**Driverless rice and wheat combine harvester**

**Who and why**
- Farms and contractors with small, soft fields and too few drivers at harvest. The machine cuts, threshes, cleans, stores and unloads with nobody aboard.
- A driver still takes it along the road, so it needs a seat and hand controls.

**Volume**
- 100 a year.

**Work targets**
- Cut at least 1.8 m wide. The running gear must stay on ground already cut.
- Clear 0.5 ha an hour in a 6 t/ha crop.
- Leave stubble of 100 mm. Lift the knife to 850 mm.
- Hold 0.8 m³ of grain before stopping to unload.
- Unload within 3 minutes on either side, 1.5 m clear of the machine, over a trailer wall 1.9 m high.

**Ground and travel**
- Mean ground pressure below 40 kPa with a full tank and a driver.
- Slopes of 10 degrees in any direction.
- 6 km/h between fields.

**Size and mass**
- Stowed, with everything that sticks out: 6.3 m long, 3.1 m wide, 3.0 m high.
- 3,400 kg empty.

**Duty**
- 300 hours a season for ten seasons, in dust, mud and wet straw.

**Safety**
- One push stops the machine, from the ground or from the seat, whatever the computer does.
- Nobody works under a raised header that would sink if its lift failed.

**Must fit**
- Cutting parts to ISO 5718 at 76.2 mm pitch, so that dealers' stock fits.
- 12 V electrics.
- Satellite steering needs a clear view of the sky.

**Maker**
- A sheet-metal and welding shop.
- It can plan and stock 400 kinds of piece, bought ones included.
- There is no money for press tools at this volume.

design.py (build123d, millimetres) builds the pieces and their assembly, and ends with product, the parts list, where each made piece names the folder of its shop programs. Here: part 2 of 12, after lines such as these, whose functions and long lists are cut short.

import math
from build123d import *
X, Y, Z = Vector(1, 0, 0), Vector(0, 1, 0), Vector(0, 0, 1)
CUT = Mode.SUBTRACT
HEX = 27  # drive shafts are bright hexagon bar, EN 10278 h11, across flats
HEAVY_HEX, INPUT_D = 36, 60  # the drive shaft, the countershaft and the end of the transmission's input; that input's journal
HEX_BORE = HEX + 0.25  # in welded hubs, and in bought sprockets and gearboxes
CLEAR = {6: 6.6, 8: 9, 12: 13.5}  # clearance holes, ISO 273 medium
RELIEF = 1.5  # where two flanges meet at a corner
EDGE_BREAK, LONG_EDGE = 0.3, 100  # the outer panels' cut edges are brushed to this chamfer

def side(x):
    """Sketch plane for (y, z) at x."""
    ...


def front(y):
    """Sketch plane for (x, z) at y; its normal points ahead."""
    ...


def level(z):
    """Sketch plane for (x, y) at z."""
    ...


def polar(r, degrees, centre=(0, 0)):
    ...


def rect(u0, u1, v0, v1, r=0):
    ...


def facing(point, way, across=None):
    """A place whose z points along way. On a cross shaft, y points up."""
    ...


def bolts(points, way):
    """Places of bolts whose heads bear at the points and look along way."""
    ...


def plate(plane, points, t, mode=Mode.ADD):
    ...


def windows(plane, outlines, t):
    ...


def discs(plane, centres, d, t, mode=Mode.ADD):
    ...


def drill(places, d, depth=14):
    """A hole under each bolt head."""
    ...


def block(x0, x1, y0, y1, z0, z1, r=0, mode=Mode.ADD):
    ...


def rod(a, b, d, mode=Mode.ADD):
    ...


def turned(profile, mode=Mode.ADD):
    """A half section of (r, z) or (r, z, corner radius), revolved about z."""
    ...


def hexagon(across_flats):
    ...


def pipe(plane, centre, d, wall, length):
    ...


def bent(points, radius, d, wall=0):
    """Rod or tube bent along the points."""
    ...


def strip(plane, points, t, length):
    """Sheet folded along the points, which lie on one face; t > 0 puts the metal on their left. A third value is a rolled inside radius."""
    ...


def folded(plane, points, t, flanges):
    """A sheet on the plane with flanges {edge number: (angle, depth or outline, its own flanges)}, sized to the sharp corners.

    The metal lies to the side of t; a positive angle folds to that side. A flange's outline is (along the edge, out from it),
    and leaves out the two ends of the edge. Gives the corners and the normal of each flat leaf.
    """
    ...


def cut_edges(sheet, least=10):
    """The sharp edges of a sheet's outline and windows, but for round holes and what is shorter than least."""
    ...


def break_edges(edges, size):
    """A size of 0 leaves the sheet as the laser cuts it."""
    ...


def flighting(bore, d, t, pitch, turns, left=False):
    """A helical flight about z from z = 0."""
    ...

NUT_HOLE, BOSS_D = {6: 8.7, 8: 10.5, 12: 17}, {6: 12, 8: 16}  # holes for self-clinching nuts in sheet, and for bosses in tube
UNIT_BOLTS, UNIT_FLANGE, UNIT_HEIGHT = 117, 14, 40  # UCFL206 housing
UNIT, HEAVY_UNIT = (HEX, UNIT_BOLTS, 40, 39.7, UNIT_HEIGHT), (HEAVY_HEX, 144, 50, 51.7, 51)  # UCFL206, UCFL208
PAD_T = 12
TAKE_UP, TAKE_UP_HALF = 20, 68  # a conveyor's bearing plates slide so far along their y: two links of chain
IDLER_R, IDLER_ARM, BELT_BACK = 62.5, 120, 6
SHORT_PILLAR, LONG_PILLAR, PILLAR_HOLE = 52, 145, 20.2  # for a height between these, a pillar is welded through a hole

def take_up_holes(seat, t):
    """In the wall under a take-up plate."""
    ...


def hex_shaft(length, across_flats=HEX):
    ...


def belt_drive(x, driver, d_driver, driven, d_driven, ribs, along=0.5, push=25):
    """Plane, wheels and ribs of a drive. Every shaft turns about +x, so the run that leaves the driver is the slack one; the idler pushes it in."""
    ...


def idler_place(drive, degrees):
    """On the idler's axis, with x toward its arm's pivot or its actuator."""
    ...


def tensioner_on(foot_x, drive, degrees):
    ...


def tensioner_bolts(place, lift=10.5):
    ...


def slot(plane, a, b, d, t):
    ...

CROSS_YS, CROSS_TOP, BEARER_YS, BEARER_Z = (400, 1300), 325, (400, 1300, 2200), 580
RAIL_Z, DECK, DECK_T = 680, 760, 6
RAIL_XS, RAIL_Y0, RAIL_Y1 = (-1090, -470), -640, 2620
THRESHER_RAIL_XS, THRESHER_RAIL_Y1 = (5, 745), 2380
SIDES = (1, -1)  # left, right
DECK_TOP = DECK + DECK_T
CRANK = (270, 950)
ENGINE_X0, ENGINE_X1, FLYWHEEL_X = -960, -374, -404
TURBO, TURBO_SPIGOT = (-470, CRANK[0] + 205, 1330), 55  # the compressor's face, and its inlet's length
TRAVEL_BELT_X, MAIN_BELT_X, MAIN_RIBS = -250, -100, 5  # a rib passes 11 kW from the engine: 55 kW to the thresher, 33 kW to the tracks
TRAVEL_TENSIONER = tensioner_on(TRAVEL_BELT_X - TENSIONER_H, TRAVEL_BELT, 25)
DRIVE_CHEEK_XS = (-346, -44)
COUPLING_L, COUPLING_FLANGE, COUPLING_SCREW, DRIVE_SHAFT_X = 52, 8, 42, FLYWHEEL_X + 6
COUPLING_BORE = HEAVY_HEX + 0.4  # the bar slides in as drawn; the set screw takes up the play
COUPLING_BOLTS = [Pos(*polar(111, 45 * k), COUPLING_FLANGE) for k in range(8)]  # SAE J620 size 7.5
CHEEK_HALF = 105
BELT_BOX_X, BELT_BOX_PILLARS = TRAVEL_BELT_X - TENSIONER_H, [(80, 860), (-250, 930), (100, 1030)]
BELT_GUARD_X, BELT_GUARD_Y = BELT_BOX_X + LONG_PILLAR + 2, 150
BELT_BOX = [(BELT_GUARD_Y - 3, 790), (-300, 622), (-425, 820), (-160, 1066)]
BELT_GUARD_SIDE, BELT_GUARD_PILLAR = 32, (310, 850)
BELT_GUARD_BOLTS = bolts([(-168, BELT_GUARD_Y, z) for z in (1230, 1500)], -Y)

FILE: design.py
ENGINE_BOLTS = bolts([(x, CRANK[0] + dy, DECK_TOP + 8) for x in (-900, -560) for dy in (-250, 250)], Z)
RADIATOR_X, COOLANT_CAP = -1065, (-995, 490)
COOLER_HOSES = [(-45, z) for z in (940, 990)]  # where they pass the door's liner
RADIATOR_BOLTS = bolts([(RADIATOR_X + 70, y, DECK_TOP + 4) for y in (120, 420)], Z)
BATTERY, VALVES, OIL_TANK = (-900, -490), (-625, -480), (-800, -230)
BATTERY_BOLTS = bolts([(BATTERY[0] + dx, BATTERY[1] + dy, DECK_TOP + 8) for dx, dy in ((0, -104), (0, 104))], Z)
VALVE_BOLTS = bolts([(VALVES[0], VALVES[1] + dy, DECK_TOP + 8) for dy in (-120, 120)], Z)
OIL_BOLTS = bolts([(OIL_TANK[0] + dx, OIL_TANK[1], DECK_TOP + 4) for dx in (-215, 215)], Z)
FUEL = (-770, -170, 2130, 2600, 1125)  # x0, x1, y0, y1, top: 100 litres
FUEL_BOLTS = bolts([(x, y, DECK_TOP + 3) for x in (FUEL[0] - 22, FUEL[1] + 22) for y in (FUEL[2] + 50, FUEL[3] - 50)], Z)
FUEL_FILLER, FUEL_OUTLET = (-300, 2520), (-360, 790)
FUSE = Pos(-900, -70, DECK_TOP)
FUSE_BOLTS = [FUSE * Pos(dx, 0, 6) for dx in (-55, 55)]


def under_deck(places):
    return bolts([(place.position.X, place.position.Y, DECK) for place in places], -Z)


def make_engine_deck(edge=EDGE_BREAK):
    with BuildPart() as deck:
        plate(level(DECK), rect(RAIL_XS[0] - 20, RAIL_XS[1] + 20, RAIL_Y0, 660, 15), DECK_T)
        windows(level(DECK), [rect(-880, -520, CRANK[0] - 150, CRANK[0] + 150, 40)], DECK_T)
        windows(level(DECK), [rect(x - half, x + half, y - 55, y + 55, 30) for (x, y), half in ((BATTERY, 110), (OIL_TANK, 130))], DECK_T)  # chaff and water fall through
        drill(ENGINE_BOLTS, NUT_HOLE[12], 25)
        drill(RADIATOR_BOLTS + BATTERY_BOLTS + VALVE_BOLTS + OIL_BOLTS + FUSE_BOLTS + PLATFORM_BOLTS, NUT_HOLE[8], 20)
        break_edges(cut_edges(deck), edge)
    return deck.part


def make_rear_deck(edge=EDGE_BREAK):
    with BuildPart() as deck:
        plate(level(DECK), [(RAIL_XS[0] - 20, 2100, 15), (HOOD_X0 - 6, 2100, 10), (HOOD_X0 - 6, RAIL_Y1, 10), (RAIL_XS[0] - 20, RAIL_Y1, 15)], DECK_T)
        windows(level(DECK), [rect(-1040, -830, 2150, 2330, 30), rect(-740, -520, 2230, 2500, 30)], DECK_T)  # chaff and water fall through
        drill(FUEL_BOLTS + COLUMN_BOLTS, NUT_HOLE[8], 20)
        break_edges(cut_edges(deck), edge)
    return deck.part


def make_engine():
    y, z = CRANK
    with BuildPart() as engine:
        block(-860, -540, y - 125, y + 125, 700, 860, 25)  # sump
        block(ENGINE_X0 + 30, -440, y - 165, y + 165, 840, 1230, 30)
        block(ENGINE_X0 + 40, -450, y - 115, y + 115, 1220, 1350, 15)  # head
        block(ENGINE_X0 + 55, -500, y - 85, y + 85, 1340, 1430, 35)  # rocker cover
        rod((-445, y, z + 15), (ENGINE_X1, y, z + 15), 370)  # flywheel housing
        rod((-880, y + 140, 1290), (-520, y + 140, 1290), 70)  # exhaust manifold
        block(-505, -502, y + 100, y + 290, 1205, 1410)  # heat shields between the exhaust and the intake hose
        block(-505, -290, y + 170, y + 290, 1205, 1208)
        rod(Vector(TURBO) - X * 160, TURBO, 130)
        rod(TURBO, Vector(TURBO) + X * TURBO_SPIGOT, 62)
        rod((-700, y - 160, 1205), (-700, y - 265, 1205), 76)  # oil filter
        rod((-545, y - 160, 1190), (-545, y - 255, 1190), 70)  # fuel filter
        rod((-765, y - 160, 1105), (-765, y - 255, 1330), 12)  # dipstick
        rod((-780, y - 45, 1420), (-780, y - 45, 1455), 50)  # oil filler
        rod((-860, y + 205, 1130), (-500, y + 205, 1130), 130)  # silencer
        bent([(-510, y + 225, 1130), (-330, y + 225, 1130), (-330, y + 225, 520), (-330, y + 420, 520)], 60, 50, 2)  # tailpipe
        rod((-880, y - 150, 1290), (-520, y - 150, 1290), 80)  # inlet manifold
        rod((-940, y - 205, 1150), (-790, y - 205, 1150), 125)  # alternator
        rod((-640, y - 200, 930), (-440, y - 200, 930), 95)  # starter
        block(-800, -660, y - 235, y - 150, 980, 1090, 15)  # gear pump for the hydraulics
        rod((ENGINE_X0 + 35, y, 1170), (ENGINE_X0 - 30, y, 1170), 90)
        add([Solid.make_box(8, 70, 180, Plane((ENGINE_X0 - 26, y - 35, 1200))).rotate(Axis((0, y, 1170), X), 60 * k) for k in range(6)])  # cooling fan
        for bolt in ENGINE_BOLTS:
            at, inward = bolt.position, math.copysign(1, y - bolt.position.Y)
            block(at.X - 35, at.X + 35, *sorted((at.Y - inward * 20, at.Y + inward * 95)), DECK_TOP, at.Z)
            rod((at.X, at.Y + inward * 58, at.Z), (at.X, at.Y + inward * 58, 860), 64)  # rubber mount
            block(at.X - 30, at.X + 30, *sorted((at.Y + inward * 30, at.Y + inward * 120)), 860, 880)
        rod((ENGINE_X1, y, z), (-700, y, z), 60.1, CUT)
        rod((ENGINE_X1, y, z), (FLYWHEEL_X - 32, y, z), 300, CUT)
        drill(ENGINE_BOLTS, CLEAR[12], 10)
    return engine.part


def make_crankshaft():
    """With its flywheel, whose face is z = 0, and the coupling on it, whose rubber disc lets the engine move on its mounts."""
    with BuildPart() as crank:
        turned([(0, -295.9), (30, -295.9), (30, -30), (145, -30), (145, 0), (120.5, 0), (120.5, COUPLING_FLANGE), (95, COUPLING_FLANGE), (95, 32, 4), (34, 32), (34, COUPLING_L), (0, COUPLING_L)])
        for head in COUPLING_BOLTS:
            plate(Plane(head), hexagon(13), 6)
        plate(level(0), hexagon(COUPLING_BORE), COUPLING_L, CUT)
        rod((0, 0, COUPLING_SCREW), (0, 34, COUPLING_SCREW), 8, CUT)
    return crank.part


def make_drive_shaft():
    return hex_shaft(DRIVE_CHEEK_XS[1] + PAD_T + HEAVY_UNIT[4] - DRIVE_SHAFT_X, HEAVY_HEX)


def make_drive_cheek():
    """It saddles the front bearer. With the outer bearing off, the belts come out through its fork."""
    y, z = CRANK
    saddle = [(BEARER_YS[0] + u, RAIL_Z + v) for u, v in ((-70, -80), (-50, -80), (-50, 0), (36, 0), (36, 30))]
    with BuildPart() as cheek:
        plate(side(0), [*saddle, (y + CHEEK_HALF, z + 35, 20), (y - CHEEK_HALF, z + 35, 20), (y - CHEEK_HALF, z - 150, 40)], PAD_T)
        slot(side(0), CRANK, (y, z + 100), 106, PAD_T)
        discs(side(0), [(y + s * HEAVY_UNIT[1] / 2, z) for s in SIDES], 12, PAD_T, CUT)
        discs(side(0), [BELT_GUARD_PILLAR], PILLAR_HOLE, PAD_T, CUT)
    return cheek.part


def make_belt_box_back():
    """It is butt-welded to the inner cheek, carries the tensioner, and is notched round the transmission."""
    face, edge, t = side(BELT_BOX_X), CRANK[0] - CHEEK_HALF, -8
    with BuildPart() as back:
        plate(face, [(edge, 797), (-232, 648), (-232, BELT_BOX[2][1]), *BELT_BOX[2:], (edge, BELT_BOX[3][1])], t)
        discs(face, [tuple(b.position)[1:] for b in tensioner_bolts(TRAVEL_TENSIONER)], 8, t, CUT)
    return back.part


def make_travel_belt_guard():
    deep, shallow, run = LONG_PILLAR, 114, math.dist(*BELT_BOX[:2])  # shallow beside the transmission
    floor = [(run - 4, shallow), (run - 92, shallow), (run - 92, deep), (0, deep)]
    rim = [*BELT_BOX[:2], (BELT_BOX[2][0], BELT_BOX[1][1]), *BELT_BOX[2:], (-62, BELT_BOX[3][1]), (BELT_BOX[0][0], 1174)]
    with BuildPart() as guard:
        folded(side(BELT_GUARD_X), rim, -2, {0: (90, floor), 1: (90, shallow), 2: (90, shallow), 3: (90, deep)})
        discs(side(BELT_GUARD_X), BELT_BOX_PILLARS, CLEAR[8], -2, CUT)
    return guard.part


def make_main_belt_guard():
    """Its top reaches the belt cover, and its side follows the front edge of the thresher's wall."""
    x0, x1, z0, z1 = PLATFORM_X1 + 5, BELT_GUARD_SIDE + 2, 770, 1546
    cheek = [(z - z0, y - BELT_GUARD_Y) for y, z in ((289, z1 - 4 - RELIEF), (289, 1362), (234, 1312), (234, 1168), (474, 928), (474, z0))]
    with BuildPart() as guard:
        folded(front(BELT_GUARD_Y), [(x0, z0), (x1, z0), (x1, z1), (x0, z1)], -2, {1: (90, cheek), 2: (90, COVER_Y0 - BELT_GUARD_Y)})
        drill([on_shaft(x1, BELT_GUARD_PILLAR)], CLEAR[8])
        drill(BELT_GUARD_BOLTS, CLEAR[6])
    return guard.part


def make_radiator():
    y = CRANK[0]
    with BuildPart() as radiator:
        block(RADIATOR_X - 35, RADIATOR_X + 35, y - 270, y + 270, DECK_TOP, 1530, 8)
        block(RADIATOR_X - 80, RADIATOR_X - 30, y - 190, y + 190, 900, 1250, 6)  # oil cooler
        block(RADIATOR_X + 20, RADIATOR_X + 88, 100, 440, DECK_TOP, DECK_TOP + 4)
        pipe(side(RADIATOR_X + 35), (y, 1170), 460, 4, 60)  # fan cowl
        bent([(RADIATOR_X, COOLANT_CAP[1], 1490), (*COOLANT_CAP, 1490), (*COOLANT_CAP, 1560)], 25, 36)
        rod((*COOLANT_CAP, 1555), (*COOLANT_CAP, 1580), 50)
        windows(side(RADIATOR_X - 80), [rect(y - 170, y + 170, z, z + 10) for z in range(925, 1230, 24)], 6)
        drill(RADIATOR_BOLTS, CLEAR[8])
    return radiator.part


def make_battery():
    with BuildPart() as battery:
        block(-165, 165, -87, 87, 0, 215, 5)
        block(-60, 60, -118, 118, 0, 8)
        discs(level(215), [(-125, -50), (125, -50)], 17, 18)
        discs(level(0), [(0, -104), (0, 104)], CLEAR[8], 8, CUT)
    return battery.part


def make_fuel_tank():
    x0, x1, y0, y1, top = FUEL
    cock = Vector(FUEL_OUTLET[0], y0, FUEL_OUTLET[1])
    with BuildPart() as tank:
        plate(level(DECK_TOP), rect(x0, x1, y0, y1, 60), top - DECK_TOP)
        fillet(tank.edges().group_by(Axis.Z)[-1], 50)
        plate(level(DECK_TOP), rect(x0 - 40, x1 + 40, y0 - 6, y1 + 6, 8), 3)
        discs(level(top - 10), [FUEL_FILLER], 62, 80)
        discs(level(top + 70), [FUEL_FILLER], 84, 28)
        rod(cock, cock - Y * 38, 20)
        rod(cock, cock - Y * 60, 8)
        block(cock.X - 5, cock.X + 35, y0 - 28, y0 - 18, cock.Z + 8, cock.Z + 14)
        drill(FUEL_BOLTS, CLEAR[8])
    return tank.part


DIVIDER_H, DIVIDER_PORT = 30, 20  # a flow divider on the reel's section keeps its two rams in step under their unequal loads


def make_hydraulic_unit():
    (x, y), (u, v), z = OIL_TANK, VALVES, DECK_TOP
    with BuildPart() as unit:
        block(x - 232, x + 232, y - 40, y + 40, z, z + 4)
        block(x - 190, x + 190, y - 105, y + 105, z, z + 250, 20)
        rod((x - 110, y, z + 250), (x - 110, y, z + 280), 60)
        block(u - 30, u + 30, v - 135, y - 30, z, z + 8)
        block(u - 40, u + 40, v - 100, v + 100, z, z + 110, 4)
        for dv in (-75, -25, 25, 75):
            rod((u - 90, v + dv, z + 80), (u + 90, v + dv, z + 80), 38)  # solenoids
            rod((u, v + dv, z + 110), (u, v + dv, z + 122), 20)
        block(u - 36, u + 36, v - 47, v - 3, z + 110, z + 110 + DIVIDER_H)
        for s in SIDES:
            rod((u + s * DIVIDER_PORT, v - 25, z + 110), (u + s * DIVIDER_PORT, v - 25, z + 122 + DIVIDER_H), 20)
        drill(VALVE_BOLTS + OIL_BOLTS, CLEAR[8])
    return unit.part


def make_main_fuse():
    with BuildPart() as holder:
        plate(level(0), rect(-68, 68, -16, 16, 8), 6)
        block(-40, 40, -16, 16, 0, 28, 3)
        discs(level(0), [(-55, 0), (55, 0)], CLEAR[8], 6, CUT)
    return holder.part


# ---------------------------------------------------------------- thresher and cleaner

AXIS_X, INSIDE_HALF, WALL_T = 375, 345, 3
WALL_TOP, WALL_FLANGE = 1788, 165
THRESHER_Y0, THRESHER_Y1 = 500, 2330
THRESHER_FOOT_YS = (560, 1050, 1500, 2000, 2320)
COUNTER, FEED, FAN = (370, 1650), (330, 1250), (720, 960)
GRAIN, TAILINGS, SHAKER, CHOPPER = (1335, 850), (1835, 850), (2150, 1080), (2480, 920)
ROTOR_Z, ROTOR_R, ROTOR_DISC_R, ROTOR_DISC_YS = COUNTER[1], 310, 240, (830, 1550, 2270)
TOOTHED_BAR = (ROTOR_DISC_YS[0] - 10, ROTOR_DISC_YS[2] + 16)
INLET_DRUM, INLET_Y, INLET_PITCH = 380, 545, 480
THROAT_Y, THROAT_Z = 778, ROTOR_Z + 15  # here the square hopper has become a half round, level with the concave's bars
RAMP = [(THRESHER_Y0 + 8, 1107), (THROAT_Y, THROAT_Z - 338)]
CONCAVE_Y0, CONCAVE_Y1, CONCAVE_BARS, HOOP_W, HOOP_T = 820, 2170, 31, 40, 6
HOOP_YS = [CONCAVE_Y0 + 25 + 325 * k for k in range(5)]
BAR_FIRST, BAR_STEP, BAR_DEPTH, WIRE_D, WIRES, WIRE_PITCH = 184, 5, 12, 5, 12, 22  # the grate's openings are 23 x 17
WIRE_YS = [(a + b) / 2 + WIRE_PITCH * (k - (WIRES - 1) / 2) for a, b in zip(HOOP_YS, HOOP_YS[1:]) for k in range(WIRES)]
WIRE_R, WIRE_ARC = INSIDE_HALF - HOOP_T + WIRE_D / 2, BAR_STEP * (CONCAVE_BARS - 1) + 2
FAN_R, SCROLL_R, FAN_INLET = 150, 185, 320
SCREW_D, SCREW_PITCH, SCREW_T = 150, 140, 3
THROW, SIEVE_RODS, SIEVE_HALF, SIEVE_FRONT = 15, ((950, 1205), (2215, 1205)), 335, 810
SIEVE_SLOPE = 30  # the box shakes up and to the rear along this line, which walks the chaff to the tail
TROUGH_FLOOR, TROUGH_HALF, CLEAN_END = 768, 62, (1975, 1140)  # all that passes both sieves ahead of CLEAN_END slides to the grain auger; the tailings come back well ahead of it
SIEVE_WAY, YOKE_WAY = Vector(polar(1, SIEVE_SLOPE)), Vector(polar(1, SIEVE_SLOPE + 90))
BUSH_BORE, BUSH_L, TRUNNION_T = 66, 20, 10
BELT_XS, FEED_BELT_X, FOOT_PAD_T = (810, 875, 953), 855, 10  # the belts that pull hardest lie nearest the bearings
SOCKET_FLOOR = 32  # where a shaft ends in a bevel box, from the box's centre
ELEVATOR_X0, ELEVATOR_X1, ELEVATOR_HALF, ELEVATOR_TOPS = -270, -150, 115, (2116, 1735)
ELEVATOR_X = (ELEVATOR_X0 + ELEVATOR_X1) / 2
ELEVATORS = [(GRAIN, ELEVATOR_TOPS[0]), (TAILINGS, ELEVATOR_TOPS[1])]
CHUTE, CHUTE_SLOPE, CHUTE_DROP, CHUTE_AHEAD = 100, 35, 43, 167
APRON, TIE_Z = ((401, 1081), (THRESHER_Y0 - WALL_T, 1104)), 1480


def wall_x(s, out=0):
    return AXIS_X + s * (INSIDE_HALF + out)


def seat(s, centre):
    """Where a bearing pad lies on the left or right wall."""
    return facing((wall_x(s, WALL_T), *centre), X * s)


def on_shaft(x, centre, s=1):
    return facing((x, *centre), X * s)


# Each idler takes up 50 mm of belt or more, so with its tensioner off a belt goes over the rims without force.
FEED_BELT = belt_drive(FEED_BELT_X, COUNTER, 120, FEED, 280, 2, 0.33, 95)  # 13 kW
FAN_BELT = belt_drive(BELT_XS[0], COUNTER, 180, FAN, 180, 2, 0.78, 120)  # 22 kW
GRAIN_BELT = belt_drive(BELT_XS[1], FAN, 180, GRAIN, 280, 2, 0.3, 120)  # 22 kW
TAILINGS_BELT = belt_drive(BELT_XS[0], GRAIN, 180, TAILINGS, 180, 2, 0.34, 110)  # 16 kW
SHAKER_BELT = belt_drive(BELT_XS[2], TAILINGS, 120, SHAKER, 280, 2, 0.42, 100)
CHOPPER_BELT = belt_drive(BELT_XS[1], TAILINGS, 280, CHOPPER, 120, 2, 0.78, 110)
# The clutch is drawn engaged on a new belt. The actuator presses the idler on through a spring (500 N, for 875 N in the slack run); together they follow 2% of stretch.
CLUTCH_PUSH, CLUTCH_RESERVE, CLUTCH_FLOAT = 95, 40, 15  # into the belt; the stroke that is left; the carrier's travel each way on the rod
CLUTCH_STROKE = CLUTCH_PUSH + CLUTCH_FLOAT  # back from there, until the idler is clear
CLUTCH_CARRIER, CLUTCH_SPRING = (-20, 50), (4.5, 38, 11, 90)  # its ends; wire, outside, coils and fitted length (free: 140)
MAIN_BELT = belt_drive(MAIN_BELT_X, CRANK, 125, COUNTER, 250, MAIN_RIBS, 0.68, CLUTCH_PUSH)
# each tensioner: its place and its height
TENSIONERS = {name: (tensioner_on(wall_x(1, WALL_T + FOOT_PAD_T + pillar), drive, degrees), pillar) for name, drive, degrees, pillar in (
    ("grain", GRAIN_BELT, -15, SHORT_PILLAR), ("shaker", SHAKER_BELT, 10, LONG_PILLAR), ("feed", FEED_BELT, -78, SHORT_PILLAR), ("chopper", CHOPPER_BELT, 195, SHORT_PILLAR),
    ("tailings", TAILINGS_BELT, 15, 0), ("fan", FAN_BELT, 115, 0))}
FOOT_PADS = [place * Pos(IDLER_ARM, 0, wall_x(1, WALL_T) - place.position.X) for place, _ in TENSIONERS.values()]
CLUTCH = idler_place(MAIN_BELT, -13)
CLUTCH_IDLER_W, CLUTCH_AXIS, CLUTCH_MOTOR = 106, 80, 36  # the rod and the motor, from the belt's plane
CLUTCH_FOOT, CLUTCH_HOLES = wall_x(-1, WALL_T + FOOT_PAD_T) - MAIN_BELT_X, [(u, v) for u in (310, 490) for v in (-34, 34)]
CLUTCH_BOLTS = [CLUTCH * Pos(u, v, CLUTCH_FOOT - 10.5) * Rot(180, 0, 0) for u, v in CLUTCH_HOLES]
THRESHER_BOLTS = bolts([(x, y, DECK + WALL_T) for x in THRESHER_RAIL_XS for y in THRESHER_FOOT_YS], Z)
BRIDGE_HOLES = [(u, v) for u in (-196, 196) for v in (-28, 28)]
BRIDGE_BOLTS = [seat(s, FAN) * Pos(u, v, PAD_T) for s in SIDES for u, v in BRIDGE_HOLES]
HOOPS = [facing((AXIS_X, y, ROTOR_Z + 100), Y, -X) for y in HOOP_YS]
CONCAVE_BOLTS = [facing((wall_x(s, WALL_T), y, ROTOR_Z + 40), X * s) for s in SIDES for y in HOOP_YS]
SLEEVE_BOLTS = [seat(-1, c) * Pos(*polar(103, a), 4) for c in (GRAIN, TAILINGS) for a in (-20, 55, 125, 200)]
ROTOR_BOX_FACE = THRESHER_Y0 - WALL_T - PAD_T
ROTOR_BOX_HOLES = [(dx, dz) for dx in (-60, 60) for dz in (-88, 88)]
ROTOR_BOX_BOLTS = bolts([(AXIS_X + dx, ROTOR_BOX_FACE - 14, ROTOR_Z + dz) for dx, dz in ROTOR_BOX_HOLES], -Y)
ROTOR_SEAT = facing((AXIS_X, THRESHER_Y1 + WALL_T, ROTOR_Z), Y)
ROTOR = facing((AXIS_X, 0, ROTOR_Z), Y)
ROTOR_HUBS = [facing((AXIS_X, INLET_Y - 6, ROTOR_Z), -Y), facing((AXIS_X, ROTOR_DISC_YS[2] + 6, ROTOR_Z), Y)]
CHOPPER_HUBS = [on_shaft(wall_x(s, -40), CHOPPER, s) for s in SIDES]
KNIFE_XS = [AXIS_X + 75 * (k - 3.5) for k in range(8)]
CHOPPER_DISCS = [on_shaft(KNIFE_XS[k], CHOPPER) * Rot(0, 0, 40 * k) for k in (3, 4, 2, 5, 1, 6, 0, 7)]
BLADES, BLADE_T, BLADE_FOOT = [Rot(0, 0, 120 * k) for k in range(3)], 3, 40
BLADE_BOLTS = [blade * Pos(BLADE_FOOT + 12, s * 25.5, BLADE_T / 2) for blade in BLADES for s in SIDES]
ECCENTRICS = [on_shaft(AXIS_X + s * SIEVE_HALF, SHAKER, -s) for s in SIDES]
ECCENTRIC_SCREW, ECCENTRIC_COLLAR = 3 + BUSH_L + 10, (96, 19)
SIEVE_BEARING, ECCENTRIC_STEP = (65, 85, 10), (71, 18)  # 61813; the shoulder that its inner ring lies against
SIEVE_PIN = (SHAKER[0], SHAKER[1] - THROW)
ROD_BOLTS = [seat(s, centre) for centre in SIEVE_RODS for s in SIDES]
YOKE = Vector(SIEVE_PIN) + YOKE_WAY * THROW * YOKE_WAY.Y
YOKE_HOLES = [YOKE + SIEVE_WAY * u + YOKE_WAY * v for u in (-48, 48) for v in (-56, 56)]
GUIDE_SLOT, GUIDE_HOLES = [SIEVE_WAY * u for u in (-25, 10)], [Vector(-40, 16), Vector(28, -22)]
SIEVE_BOLTS = [on_shaft(AXIS_X + s * SIEVE_HALF, (p.X, p.Y), s) for s in SIDES for p in YOKE_HOLES + [Vector(c) + h for c in SIEVE_RODS for h in GUIDE_HOLES]]
SIEVE_BLOCK_XS = (AXIS_X + SIEVE_HALF - 3 - BUSH_L, AXIS_X - SIEVE_HALF + 3)
ELEVATOR_SEATS = [facing((ELEVATOR_X0, *c), -X) for c, top in ELEVATORS] + [facing((x, c[0], top - TAKE_UP), way) for c, top in ELEVATORS for x, way in ((ELEVATOR_X0, -X), (ELEVATOR_X1, X))]
ELEVATOR_BOLTS = [[facing((ELEVATOR_X + 10, c[0] + s * (ELEVATOR_HALF + 2), z), Y * s) for s in SIDES for z in (c[1] + 210, (c[1] + top) / 2, top - 150)] for c, top in ELEVATORS]
COVER_SPLIT, COVER_LAP = 1870, 88  # under this height the grain elevator's cover comes off beside the tank
SPLIT_BOLTS = [facing((ELEVATOR_X + 10, GRAIN[0] + s * (ELEVATOR_HALF + 2), COVER_SPLIT + dz), Y * s) for s in SIDES for dz in (-30, 30)]
STAYS = [Pos(ELEVATOR_X1 + 24, GRAIN[0] + s * 30, WALL_TOP) * Rot(0, 0, s * 90) for s in SIDES]
STAY_BOLTS = [stay * Pos(45, 0, 6) for stay in STAYS]
BOOTS, BOOT_BOLTS = bolts([(ELEVATOR_X, c[0] + ELEVATOR_HALF, c[1] + 30) for c, _ in ELEVATORS], Y), [Pos(0, v, 2) for v in (-122, 122)]
DIVIDER_PITCH = 363
SCREW_END_X = 1010  # of the cross augers' shafts; at the other end the elevator's cover then comes off beside the tank
FLASHING_L = 1510
FLASHINGS = [Pos(wall_x(s), THROAT_Y + 4 + FLASHING_L / 2, 0) * Rot(0, 0, 90 + 90 * s) for s in SIDES]
# One ridged chute under the rake parts the tailings from the straw, which slides down to the comb; a second roofs the chopper. Both unbolt to draw the sieve box.
STRAW_CHUTES = [Pos(0, y, z) * Rot(slope, 0, 0) for y, z, slope in ((TAILINGS[0] + 341, 951, 33.5), (CHOPPER[0] - 40, CHOPPER[1] + 126, 52))]
CHUTE_SCREWS = [seat(s, (run, -20)) for s in SIDES for run in (45, 95)]
STRAW_CHUTE_BOLTS, COWL_BOLTS = ([place * screw for screw in CHUTE_SCREWS] for place in STRAW_CHUTES)


def chute_window(centre, top, run=0):
    """The chute's opening, so far along it from the elevator."""
    z, half = top - CHUTE_DROP - run * math.tan(math.radians(CHUTE_SLOPE)), (CHUTE / 2 - 3) / math.cos(math.radians(CHUTE_SLOPE))
    return rect(centre[0] - CHUTE_AHEAD - CHUTE / 2 + 3, centre[0] - CHUTE_AHEAD + CHUTE / 2 - 3, z - half, z + half, 4)


def thresher_wall(s):
    rim = [(480, DECK), (2360, DECK), (2390, 790), (2600, 790), (2600, 1100), (2375, 1400), (2375, WALL_TOP), (265, WALL_TOP), (265, 1590), (295, 1550), (295, 1360), (240, 1310), (240, 1170), (480, 930)]
    face, t = side(wall_x(s)), s * WALL_T
    with BuildPart() as wall:
        folded(face, rim, t, {0: (90, 46), 6: (90, WALL_FLANGE)})
        discs(face, [SHAKER, CHOPPER], 44, t, CUT)
        discs(face, [COUNTER], 52, t, CUT)
        discs(face, [FEED], 70.4, t, CUT)
        discs(face, [(FEED[0] + u * UNIT_BOLTS / 2, FEED[1]) for u in SIDES], CLEAR[12], t, CUT)
        discs(face, [FAN], FAN_INLET, t, CUT)
        discs(face, [GRAIN, TAILINGS], 44 if s > 0 else SCREW_D + 8, t, CUT)
        discs(face, SIEVE_RODS, 20.5, t, CUT)
        if s > 0:
            discs(face, HOOD_POINTS, 10, t, CUT)  # for the plug welds of the hood's pillars
        else:
            windows(face, [chute_window(*ELEVATORS[1], wall_x(-1, WALL_T) - ELEVATOR_X1)], t)
        drill(THRESHER_BOLTS, CLEAR[8])
        drill(CONCAVE_BOLTS, CLEAR[8])
        drill(BRIDGE_BOLTS + SLEEVE_BOLTS + LID_BOLTS + TOP_COVER_BOLTS, NUT_HOLE[6], 18)
        drill(STRAW_CHUTE_BOLTS + COWL_BOLTS, CLEAR[6])
        drill(STAY_BOLTS, NUT_HOLE[8], 18)
    return wall.part


def make_left_thresher_wall():
    return thresher_wall(1)


def make_right_thresher_wall():
    return thresher_wall(-1)


def make_thresher_front_wall():
    with BuildPart() as wall:
        plate(front(THRESHER_Y0), rect(wall_x(-1), wall_x(1), DECK + 10, WALL_TOP), WALL_T)
        windows(front(THRESHER_Y0), [rect(FEEDER_X0 - 6, FEEDER_X1 + 6, 1101, 1470, 3)], WALL_T)
        discs(front(THRESHER_Y0), [(AXIS_X, ROTOR_Z)], 60, WALL_T, CUT)
    return wall.part


def make_thresher_rear_wall():
    with BuildPart() as wall:
        plate(front(THRESHER_Y1), rect(wall_x(-1), wall_x(1), 1420, WALL_TOP), -WALL_T)
        discs(front(THRESHER_Y1), [(AXIS_X, ROTOR_Z)], 44, -WALL_T, CUT)
    return wall.part


def make_inlet_ramp():
    """Its apron reaches out through the front wall, and closes the gap under the feeder's floor at every height of the header."""
    start, end = (Vector(p) for p in RAMP)
    with BuildPart() as ramp:
        strip(side(wall_x(-1)), [APRON[0], RAMP[0], tuple(end - (end - start).normalized() * 2.5)[:2]], -3, 2 * INSIDE_HALF)
        apron = Plane((0, *APRON[0]), X, X.cross(Vector(0, *RAMP[0]) - Vector(0, *APRON[0])))
        windows(apron, [rect(x0, x1, -5, (THRESHER_Y0 - APRON[0][0]) / apron.y_dir.Y) for x0, x1 in ((wall_x(-1), FEEDER_X0 - 3), (FEEDER_X1 + 3, wall_x(1)))], -3)
    return ramp.part


def inlet_corner(s):
    """The plane of the cheek between ramp and wall, and its corners: a point at the front wall and a chord at the throat."""
    reach = (ROTOR_R + 24) * math.sqrt(2)
    tip, low, high = Vector(wall_x(s), *RAMP[0]), Vector(AXIS_X + s * (reach - THROAT_Z + RAMP[1][1]), *RAMP[1]), Vector(wall_x(s), THROAT_Y, THROAT_Z + INSIDE_HALF - reach)
    return Plane(tip, low - tip, (low - tip).cross(high - tip)), (tip, low, high)


def make_inlet_cheek():
    face, (tip, low, high) = inlet_corner(1)
    with BuildPart() as cheek:
        plate(level(-1.5), [tuple(face.to_local_coords(p))[:2] for p in (tip + (low - tip) * 0.06, low, high, tip + (high - tip) * 0.06)], 3)
    return cheek.part


def make_inlet_bulkhead():
    with BuildPart() as bulkhead:
        plate(front(THROAT_Y), rect(wall_x(-1), wall_x(1), THROAT_Z - INSIDE_HALF - 25, THROAT_Z - 65), -3)
        discs(front(THROAT_Y), [(AXIS_X, THROAT_Z)], 2 * INSIDE_HALF, -3, CUT)
    return bulkhead.part


def make_pivot_cheek():
    """It holds the trunnion next to the feeder's bush, between the apron and the tie."""
    y = APRON[1][0]
    with BuildPart() as cheek:
        plate(side(0), [*APRON, (y, TIE_Z), (y - 60, TIE_Z), (FEED[0] - 60, FEED[1] + 50, 30), (FEED[0] - 60, FEED[1] - 50, 30)], PAD_T)
        discs(side(0), [FEED], 70.4, PAD_T, CUT)
    return cheek.part


def make_pivot_tie():
    """It ties the pivot's cheeks, and its face hangs down to the feeder's cowl."""
    y = APRON[1][0] - 60
    foot = FEED[1] + math.sqrt((COWL_R + 2) ** 2 - (y - FEED[0]) ** 2)
    with BuildPart() as tie:
        strip(side(wall_x(-1)), [(y, foot), (y, TIE_Z + 40), (APRON[1][0], TIE_Z + 40)], -5, 2 * INSIDE_HALF)
        windows(front(y + 5), [rect(x0, x1, foot - 10, TIE_Z, 5) for x0, x1 in ((wall_x(-1, 10), FEEDER_X0 + FEEDER_T + 2), (FEEDER_X1 - FEEDER_T - 2, wall_x(1, 10)))], 5)
    return tie.part


def make_fan_scroll():
    with BuildPart() as scroll:
        with BuildSketch(side(wall_x(-1))):
            with BuildLine():
                for r in (SCROLL_R, SCROLL_R + 2):
                    ThreePointArc(polar(r, 30, FAN), polar(r, 165, FAN), polar(r, 300, FAN))
                    Line(polar(r, 300, FAN), polar(310, 30, polar(r, 300, FAN)))
                Line(polar(SCROLL_R, 30, FAN), polar(SCROLL_R + 2, 30, FAN))
                Line(polar(310, 30, polar(SCROLL_R, 300, FAN)), polar(310, 30, polar(SCROLL_R + 2, 300, FAN)))
            make_face()
        extrude(amount=2 * INSIDE_HALF, dir=X)
    return scroll.part


def auger_trough(y, ahead, rear_lip):
    with BuildPart() as trough:
        strip(side(wall_x(-1)), [(y - TROUGH_HALF - ahead, TROUGH_FLOOR + ahead), (y - TROUGH_HALF, TROUGH_FLOOR), (y + TROUGH_HALF, TROUGH_FLOOR), rear_lip], -2, 2 * INSIDE_HALF)
    return trough.part


def make_grain_trough():
    """Its long rear slope lies under the lower sieve, and turns the fan's wind up through it."""
    return auger_trough(GRAIN[0], 186.5, CLEAN_END)


def make_tailings_trough():
    """Its rear slope reaches under the upper sieve's tail."""
    return auger_trough(TAILINGS[0], 145, (TAILINGS[0] + 340, 950))


def make_chopper_floor():
    with BuildPart() as floor:
        strip(side(wall_x(-1)), [(CHOPPER[0] - 124, CHOPPER[1] + 20), (CHOPPER[0] - 124, CHOPPER[1] - 124, 120), (2600, CHOPPER[1] - 124)], -3, 2 * INSIDE_HALF)
    return floor.part


def make_straw_chute():
    with BuildPart() as sheet:
        folded(level(0), rect(wall_x(-1), wall_x(1), 0, 130), -2, {1: (90, 34), 2: (80, 104), 3: (90, 34)})
        drill(CHUTE_SCREWS, NUT_HOLE[6])
    return sheet.part


def make_chopper_comb():
    tip, root, back, half = CHOPPER[0] - 74, CHOPPER[0] - 122, CHOPPER[0] - 160, BLADE_T / 2 + 2.5
    teeth = [p for x in KNIFE_XS for p in ((x - half, tip), (x - half, root, 3), (x + half, root, 3), (x + half, tip))]
    with BuildPart() as comb:
        plate(level(CHOPPER[1] + 20), [(wall_x(-1), back), (wall_x(-1), tip), *teeth, (wall_x(1), tip), (wall_x(1), back)], 5)
    return comb.part


def make_chopper_tube():
    with BuildPart() as tube:
        pipe(side(wall_x(-1, -32)), CHOPPER, 72, 8, 2 * INSIDE_HALF - 64)
    return tube.part


def make_chopper_disc():
    face = level(-BLADE_T / 2)
    with BuildPart() as disc:
        discs(face, [(0, 0)], 140, -6)
        discs(face, [(0, 0)], 72.3, -6, CUT)
        drill(BLADE_BOLTS, 6)
    return disc.part


def make_chopper_knife():
    """A mower section, ISO 5718."""
    shoulder, tip = BLADE_FOOT + 26, BLADE_FOOT + 80
    with BuildPart() as knife:
        plate(level(-BLADE_T / 2), [(BLADE_FOOT, -38), (shoulder, -38), (tip, -7), (tip, 7), (shoulder, 38), (BLADE_FOOT, 38)], BLADE_T)
        chamfer([e for e in knife.edges().group_by(Axis.Z)[-1] if shoulder < e.center().X < tip - 1], BLADE_T - 0.2)
        drill(BLADE_BOLTS[:2], CLEAR[6])
    return knife.part


def make_cross_shaft():
    return hex_shaft(950)

def make_fan_bridge():
    with BuildPart() as bridge:
        plate(level(0), rect(-212, 212, -50, 50, 20), PAD_T)
        discs(level(0), [(0, 0)], 70.4, PAD_T, CUT)
        discs(level(0), [(-UNIT_BOLTS / 2, 0), (UNIT_BOLTS / 2, 0)], 12, PAD_T, CUT)
        discs(level(0), BRIDGE_HOLES, CLEAR[6], PAD_T, CUT)
    return bridge.part


def make_fan_star():
    arm = [(FAN_R - 5, -24), (FAN_R - 5, 0), (FAN_R - 95, 0), (34, 34, 10)]
    with BuildPart() as star:
        plate(level(0), [(*tuple(Vector(p[:2]).rotate(Axis.Z, 90 * k))[:2], *p[2:]) for k in range(4) for p in arm], 5)
        plate(level(0), hexagon(HEX + 0.3), 5, CUT)
    return star.part


def make_fan_blade():
    with BuildPart() as blade:
        plate(front(0), rect(FAN_R - 90, FAN_R, -INSIDE_HALF + 25, INSIDE_HALF - 25, 5), -2)
    return blade.part


def make_screw_flighting(turns, left=False, d=SCREW_D):
    """Rolled flighting on the hexagon shaft, in twelve facets a turn."""
    def section(k):
        inner, angle, z = (HEX + 0.04) / (2 if k % 2 else math.sqrt(3)), 30 * k * (-1 if left else 1), SCREW_PITCH * k / 12
        return [(*polar(r, angle), z + h) for r, h in ((inner, 0), (d / 2, 0), (d / 2, SCREW_T + 0.5), (inner, SCREW_T + 0.5))]

    cuts = [section(k) for k in range(12 * turns + 1)]
    facets = [cuts[0], cuts[-1]]
    for (a, b, c, d), (e, f, g, h) in zip(cuts, cuts[1:]):
        facets += [(a, b, f), (a, f, e), (d, c, g), (d, g, h), (b, c, g, f), (a, d, h, e)]
    with BuildPart() as screw:
        add(Solid(Shell([Face(Wire.make_polygon(corner)) for corner in facets])))
    return screw.part


def make_concave_hoop():
    """Rolled about z, open toward +y."""
    r = INSIDE_HALF
    with BuildPart() as hoop:
        with BuildSketch():
            SlotCenterToCenter(200, 2 * r, rotation=90)
            SlotCenterToCenter(200, 2 * (r - HOOP_T), rotation=90, mode=CUT)
            with Locations((0, -40)):
                Rectangle(4 * r, 2 * r, align=(Align.CENTER, Align.MIN), mode=CUT)
        extrude(amount=HOOP_W / 2, both=True)
        discs(side(-r), [(-60, 0)], NUT_HOLE[8], 2 * r, CUT)
    return hoop.part


def make_concave_bar():
    """It stands on edge inside the hoops, 17 mm from the rotor's teeth."""
    foot = math.sqrt((INSIDE_HALF - HOOP_T) ** 2 - 3 ** 2)
    with BuildPart() as bar:
        plate(level(CONCAVE_Y0), rect(foot - BAR_DEPTH, foot, -3, 3), CONCAVE_Y1 - CONCAVE_Y0)
    return bar.part


def make_concave_wire():
    """It is welded to the back of every bar."""
    with BuildPart() as wire:
        revolve(Face(Wire.make_circle(WIRE_D / 2, Plane.XZ.shift_origin((WIRE_R, 0, 0)))), Axis.Z, WIRE_ARC)
    return wire.part


def make_concave_lip():
    """It lies on the last bar and closes the slot along the right wall, so that the tailings fall inside the grate."""
    corner = Vector(INSIDE_HALF - HOOP_T - BAR_DEPTH, 3).rotate(Axis.Z, BAR_FIRST + BAR_STEP * (CONCAVE_BARS - 1))
    face, edge = level(ROTOR_Z + corner.Y), AXIS_X - corner.X + 1
    with BuildPart() as lip:
        plate(face, rect(wall_x(-1, -0.5), edge, HOOP_YS[0], HOOP_YS[-1]), 2)
        windows(face, [rect(wall_x(-1, -28), edge + 1, y - HOOP_W / 2 - 1, y + HOOP_W / 2 + 1) for y in HOOP_YS], 2)
    return lip.part


def rotor_disc(r, bore, slots):
    with BuildPart() as disc:
        discs(level(0), [(0, 0)], 2 * r, 6)
        discs(level(0), [(0, 0)], bore, 6, CUT)
        if slots:
            with PolarLocations(r, 6):
                Box(80, 8.3, 20, mode=CUT)
            discs(level(0), [polar(150, 30 + 60 * k) for k in range(6)], 100, 6, CUT)
    return disc.part


def make_rotor_disc():
    return rotor_disc(ROTOR_DISC_R, 34, True)


def make_inlet_disc():
    return rotor_disc(INLET_DRUM / 2, 34, False)


def make_rotor_tube():
    with BuildPart() as tube:
        pipe(level(0), (0, 0), 140, 4, ROTOR_DISC_YS[1] - ROTOR_DISC_YS[0] - 6)
    return tube.part


def make_inlet_drum():
    with BuildPart() as drum:
        pipe(level(INLET_Y), (0, 0), INLET_DRUM, 3, ROTOR_DISC_YS[0] - INLET_Y)
    return drum.part


def make_inlet_flight():
    with BuildPart() as flight:
        flighting(INLET_DRUM, INLET_DRUM + 240, 6, INLET_PITCH, 0.5)
    return flight.part


def make_toothed_bar():
    """Every other bar lies end for end, so that its teeth run midway between those of its neighbours."""
    y0, y1, back = *TOOTHED_BAR, ROTOR_DISC_R + 10
    teeth = [p for k in range(14) for y in [y0 + 31 + 104 * k] for p in ((back, y - 18, 8), (ROTOR_R, y - 7, 5), (ROTOR_R, y + 7, 5), (back, y + 18, 8))]
    with BuildPart() as bar:
        plate(front(4), [(ROTOR_DISC_R - 40, y0), (back, y0), *teeth, (back, y1), (ROTOR_DISC_R - 40, y1)], 8)
    return bar.part


def make_rotor_shaft():
    return hex_shaft(1985)


def make_countershaft():
    return hex_shaft(1072, HEAVY_HEX)


def make_through_sleeve(length, bore=HEX_BORE):
    """A bevel box's hollow shaft; its gear is a plain ring."""
    with BuildPart() as sleeve:
        discs(level(-length / 2), [(0, 0)], 46, length)
        discs(level(23.1), [(0, 0)], 66, 8)
        plate(level(-length / 2), hexagon(bore), length, CUT)
    return sleeve.part


def make_socket_sleeve(start, floor, end):
    """A shaft along z that ends in a hexagon socket."""
    with BuildPart() as sleeve:
        discs(level(start), [(0, 0)], 46, end - start)
        plate(level(floor), hexagon(HEX_BORE), end - floor, CUT)
    return sleeve.part


def make_mitre_shaft():
    """A socket shaft with its bevel gear, drawn as the pitch cone."""
    with BuildPart() as sleeve:
        turned([(0, 10), (9.5, 10), (23, 23.5), (23, 50), (26, 50), (26, 58), (23, 58), (23, 70), (0, 70)])
        plate(level(SOCKET_FLOOR), hexagon(HEX_BORE), 39, CUT)
    return sleeve.part


def make_rotor_gearbox():
    with BuildPart() as case:
        rod((AXIS_X - 85, *COUNTER), (AXIS_X + 85, *COUNTER), 135)
        rod((AXIS_X, *COUNTER), (AXIS_X, ROTOR_BOX_FACE, ROTOR_Z), 112)
        plate(front(ROTOR_BOX_FACE), rect(AXIS_X - 80, AXIS_X + 80, ROTOR_Z - 106, ROTOR_Z + 106, 15), 14)
        rod((AXIS_X - 85, *COUNTER), (AXIS_X + 85, *COUNTER), 46.1, CUT)
        rod((AXIS_X + 23.07, *COUNTER), (AXIS_X + 31.15, *COUNTER), 68, CUT)
        rod((AXIS_X, COUNTER[0] + 20, ROTOR_Z), (AXIS_X, ROTOR_BOX_FACE, ROTOR_Z), 46.06, CUT)
        drill(ROTOR_BOX_BOLTS, CLEAR[12])
    return case.part


def make_sieve_side():
    y, z = YOKE.X, YOKE.Y
    with BuildPart() as cheek:
        plate(side(-1.5), [(SIEVE_FRONT, 1170, 10), (y - 110, 1170, 20), (y - 85, z - 92, 40), (y + 85, z - 92, 40), (2270, 1170, 30), (2270, 1280, 10), (SIEVE_FRONT, 1280, 10)], 3)
        slot(side(-1.5), YOKE - YOKE_WAY * (THROW + 1), YOKE + YOKE_WAY * (THROW + 1), BUSH_BORE + 3, 3)
        for centre in SIEVE_RODS:
            slot(side(-1.5), *[Vector(centre) + end for end in GUIDE_SLOT], 23, 3)
        discs(side(-1.5), [tuple(b.position)[1:] for b in SIEVE_BOLTS[:8]], CLEAR[6], 3, CUT)
    return cheek.part


def make_sieve_flashing():
    """Welded along a wall, it sheds what runs down there into the sieve box; its lip hangs inside the box's side."""
    with BuildPart() as flashing:
        strip(front(FLASHING_L / 2), [(0, 1350), (0, 1326), (27, 1299), (27, 1275)], 1.5, FLASHING_L)
    return flashing.part


def make_sieve_guide():
    with BuildPart() as guide:
        plate(side(0), rect(-53, 41, -34, 29, 6), BUSH_L)
        slot(side(0), *GUIDE_SLOT, 20.4, BUSH_L)
        discs(side(0), [tuple(p) for p in GUIDE_HOLES], 6, BUSH_L, CUT)
    return guide.part


def make_sieve_yoke():
    """The eccentric's ball bearing rolls in its slot."""
    with BuildPart() as yoke:
        plate(side(0), [(*tuple(YOKE + SIEVE_WAY * u + YOKE_WAY * v)[:2], r) for u, v, r in rect(-62, 62, -70, 70, 14)], BUSH_L)
        slot(side(0), YOKE - YOKE_WAY * (THROW + 1), YOKE + YOKE_WAY * (THROW + 1), SIEVE_BEARING[1] + 0.4, BUSH_L)
        discs(side(0), [tuple(p) for p in YOKE_HOLES], 6, BUSH_L, CUT)
    return yoke.part


def make_upper_sieve():
    """Its nose stays under the inlet ramp over the whole stroke."""
    half, nose, z = SIEVE_HALF - 3, THROAT_Y - 35, 1258
    comb = [p for k in range(15) for x in [AXIS_X + 42 * (7 - k)] for p in ((x + 6, 2150), (x + 4, 2310), (x - 4, 2310), (x - 6, 2150))]
    with BuildPart() as sieve:
        folded(level(z), [(AXIS_X - half, 2150), (AXIS_X - half, nose), (AXIS_X + half, nose), (AXIS_X + half, 2150), *comb], -2, {0: (90, 22), 2: (90, 22)})
        windows(level(z), [rect(AXIS_X + 105 * c - 310, AXIS_X + 105 * c - 215, y, y + 18) for c in range(6) for y in range(1160, 2120, 34)], -2)
    return sieve.part


def make_lower_sieve():
    half, z = SIEVE_HALF - 3, 1202
    with BuildPart() as sieve:
        folded(level(z), rect(AXIS_X - half, AXIS_X + half, 1115, CLEAN_END[0] + 10), -2, {1: (90, 22), 3: (90, 22)})
        windows(level(z), [rect(AXIS_X + 105 * c - 310, AXIS_X + 105 * c - 215, y, y + 9) for c in range(6) for y in range(1140, CLEAN_END[0] - 25, 22)], -2)
    return sieve.part


def make_pivot_bush():
    r = BUSH_BORE / 2 + 0.1
    with BuildPart() as bush:
        turned([(r, 0), (47, 0), (47, BUSH_L - 1), (46, BUSH_L), (r + 1, BUSH_L), (r, BUSH_L - 1)])
    return bush.part


def make_sieve_eccentric():
    """The hexagon lies on z; the journal lies THROW below it."""
    shoulder = 3 + BUSH_L + 0.5
    with BuildPart() as eccentric:
        discs(level(0), [(0, -THROW)], SIEVE_BEARING[0], shoulder)
        discs(level(ECCENTRIC_STEP[1]), [(0, -THROW)], ECCENTRIC_STEP[0], shoulder - ECCENTRIC_STEP[1])
        discs(level(shoulder), [(0, -THROW)], *ECCENTRIC_COLLAR)
        plate(level(0), hexagon(HEX + 0.1), shoulder + ECCENTRIC_COLLAR[1], CUT)
        rod((0, 0, ECCENTRIC_SCREW), (0, 42, ECCENTRIC_SCREW), 8, CUT)
    return eccentric.part


def make_shaker_shaft():
    return hex_shaft(1025)


def make_sieve_rod():
    with BuildPart() as guide:
        rod((wall_x(-1, WALL_T), 0, 0), (wall_x(1, WALL_T), 0, 0), 20)
        drill([seat(s, (0, 0)) for s in SIDES], 12, 32)
    return guide.part


def make_trunnion():
    reach = wall_x(1, WALL_T + PAD_T) - FEEDER_X1
    shoulder = BUSH_L + 0.5 - reach
    with BuildPart() as trunnion:
        turned([(23, -reach), (BUSH_BORE / 2 - 1, -reach), (BUSH_BORE / 2, 1 - reach), (BUSH_BORE / 2, shoulder), (35, shoulder), (35, 0), (76, 0), (76, TRUNNION_T), (23, TRUNNION_T)])
        discs(level(0), [(-UNIT_BOLTS / 2, 0), (UNIT_BOLTS / 2, 0)], CLEAR[12], TRUNNION_T, CUT)
    return trunnion.part


def make_foot_pad():
    with BuildPart() as pad:
        discs(level(0), [(0, 0)], 110, FOOT_PAD_T)
        discs(level(0), [(0, -34), (0, 34)], 8, FOOT_PAD_T, CUT)
    return pad.part


def make_clutch_actuator():
    """Pushes its idler along -x against the main belt."""
    with BuildPart() as case:
        block(292, 508, -47, 47, CLUTCH_FOOT - 10.5, CLUTCH_FOOT)
        block(300, 500, -20, 20, CLUTCH_AXIS, CLUTCH_FOOT - 5)
        rod((258, 0, CLUTCH_AXIS), (530, 0, CLUTCH_AXIS), 44)
        rod((410, 0, CLUTCH_MOTOR), (530, 0, CLUTCH_MOTOR), 48)
        rod((258, 0, CLUTCH_AXIS), (400 + CLUTCH_STROKE, 0, CLUTCH_AXIS), 26.1, CUT)
        discs(level(CLUTCH_FOOT), CLUTCH_HOLES, CLEAR[8], -10.5, CUT)
    return case.part


def make_clutch_rod():
    """The idler's carrier floats on the rod's square end, pushed by the spring that sits against the collar. Drawn as one piece."""
    wire, outside, coils, fitted = CLUTCH_SPRING
    head, shoulder, collar = CLUTCH_CARRIER[0] - CLUTCH_FLOAT, CLUTCH_CARRIER[1] + CLUTCH_FLOAT, CLUTCH_CARRIER[1] + fitted
    with BuildPart() as ram:
        block(head, shoulder, -9, 9, CLUTCH_AXIS - 9, CLUTCH_AXIS + 9)
        for u0, u1, d in ((head - 6, head, 32), (shoulder, 399.9, 26), (collar, collar + 6, 42)):
            rod((u0, 0, CLUTCH_AXIS), (u1, 0, CLUTCH_AXIS), d)
        block(*CLUTCH_CARRIER, -20, 20, CLUTCH_IDLER_W / 2 + 2, CLUTCH_AXIS + 20)
        discs(level(-CLUTCH_IDLER_W / 2 - 3), [(0, 0)], 17, CLUTCH_IDLER_W + 6)
        coil = facing((CLUTCH_CARRIER[1], 0, CLUTCH_AXIS), X) * Edge.make_helix(fitted / coils, fitted, (outside - wire) / 2)
        sweep(Face(Wire.make_circle(wire / 2, Plane(coil @ 0, z_dir=coil % 0))), coil, is_frenet=True)
    return ram.part


def discharge(k):
    """The window in the elevator's front, level with the paddles as they come over the top."""
    centre, top = ELEVATORS[k]
    windows(front(centre[0] - ELEVATOR_HALF + 5), [rect(ELEVATOR_X - 47, ELEVATOR_X + 47, top - 15, top + 103, 6)], 10)


def elevator_trunk(k):
    centre, top = ELEVATORS[k]
    y0, y1 = centre[0] - ELEVATOR_HALF, centre[0] + ELEVATOR_HALF
    with BuildPart() as trunk:
        folded(side(ELEVATOR_X1), rect(y0, y1, centre[1] - ELEVATOR_HALF, top + ELEVATOR_HALF), -3, {e: (90, ELEVATOR_X1 - ELEVATOR_X0 - 5) for e in range(4)})
        discs(side(ELEVATOR_X1), [centre], SCREW_D + 8, -3, CUT)
        take_up_holes(ELEVATOR_SEATS[3 + 2 * k], 3)
        windows(Plane(BOOTS[k]), [rect(-40, 40, -108, 108, 10)], -3)
        drill([BOOTS[k] * b for b in BOOT_BOLTS], NUT_HOLE[6], 5)
        discharge(k)
        drill(ELEVATOR_BOLTS[k] + SPLIT_BOLTS, NUT_HOLE[6])
    return trunk.part


def elevator_cover(k, z0, z1, lap=116):
    """Between two heights; its front flange is so deep, and its rear one leaves the boot door free."""
    centre, top = ELEVATORS[k]
    y0, y1 = centre[0] - ELEVATOR_HALF - 2, centre[0] + ELEVATOR_HALF + 2
    with BuildPart() as cover:
        folded(side(ELEVATOR_X0), rect(y0, y1, z0, z1), 2, {1: (90, COVER_LAP), 3: (90, lap)})
        block(ELEVATOR_X0, ELEVATOR_X1, y1 - 5, y1, centre[1] - ELEVATOR_HALF, centre[1] + 172, mode=CUT)
        discs(side(ELEVATOR_X0), [centre], 44, 2, CUT)
        take_up_holes(ELEVATOR_SEATS[2 + 2 * k], 2)
        discharge(k)
        drill(ELEVATOR_BOLTS[k] + SPLIT_BOLTS, CLEAR[6])
    return cover.part


def make_grain_elevator_trunk():
    return elevator_trunk(0)


def make_tailings_elevator_trunk():
    return elevator_trunk(1)


def make_grain_elevator_cover():
    return elevator_cover(0, GRAIN[1] - ELEVATOR_HALF, COVER_SPLIT - 0.5, COVER_LAP)


def make_grain_head_cover():
    return elevator_cover(0, COVER_SPLIT, ELEVATOR_TOPS[0] + ELEVATOR_HALF)


def make_tailings_elevator_cover():
    return elevator_cover(1, TAILINGS[1] - ELEVATOR_HALF, ELEVATOR_TOPS[1] + ELEVATOR_HALF)


def make_elevator_divider():
    """End to end, these close the rising leg behind the chain."""
    with BuildPart() as divider:
        plate(front(29), rect(ELEVATOR_X0 + 4, ELEVATOR_X1 - 3, 85, 85 + DIVIDER_PITCH), 2)
    return divider.part


def make_elevator_hood():
    """It turns what the paddles throw toward the window; the head shaft, fully taken up, is its origin."""
    r = ELEVATOR_HALF - 3
    with BuildPart() as hood:
        strip(side(ELEVATOR_X0 + 6), [(r, -20), (r, r, r - 2), (6 - r, r)], 2, ELEVATOR_X1 - ELEVATOR_X0 - 12)
    return hood.part
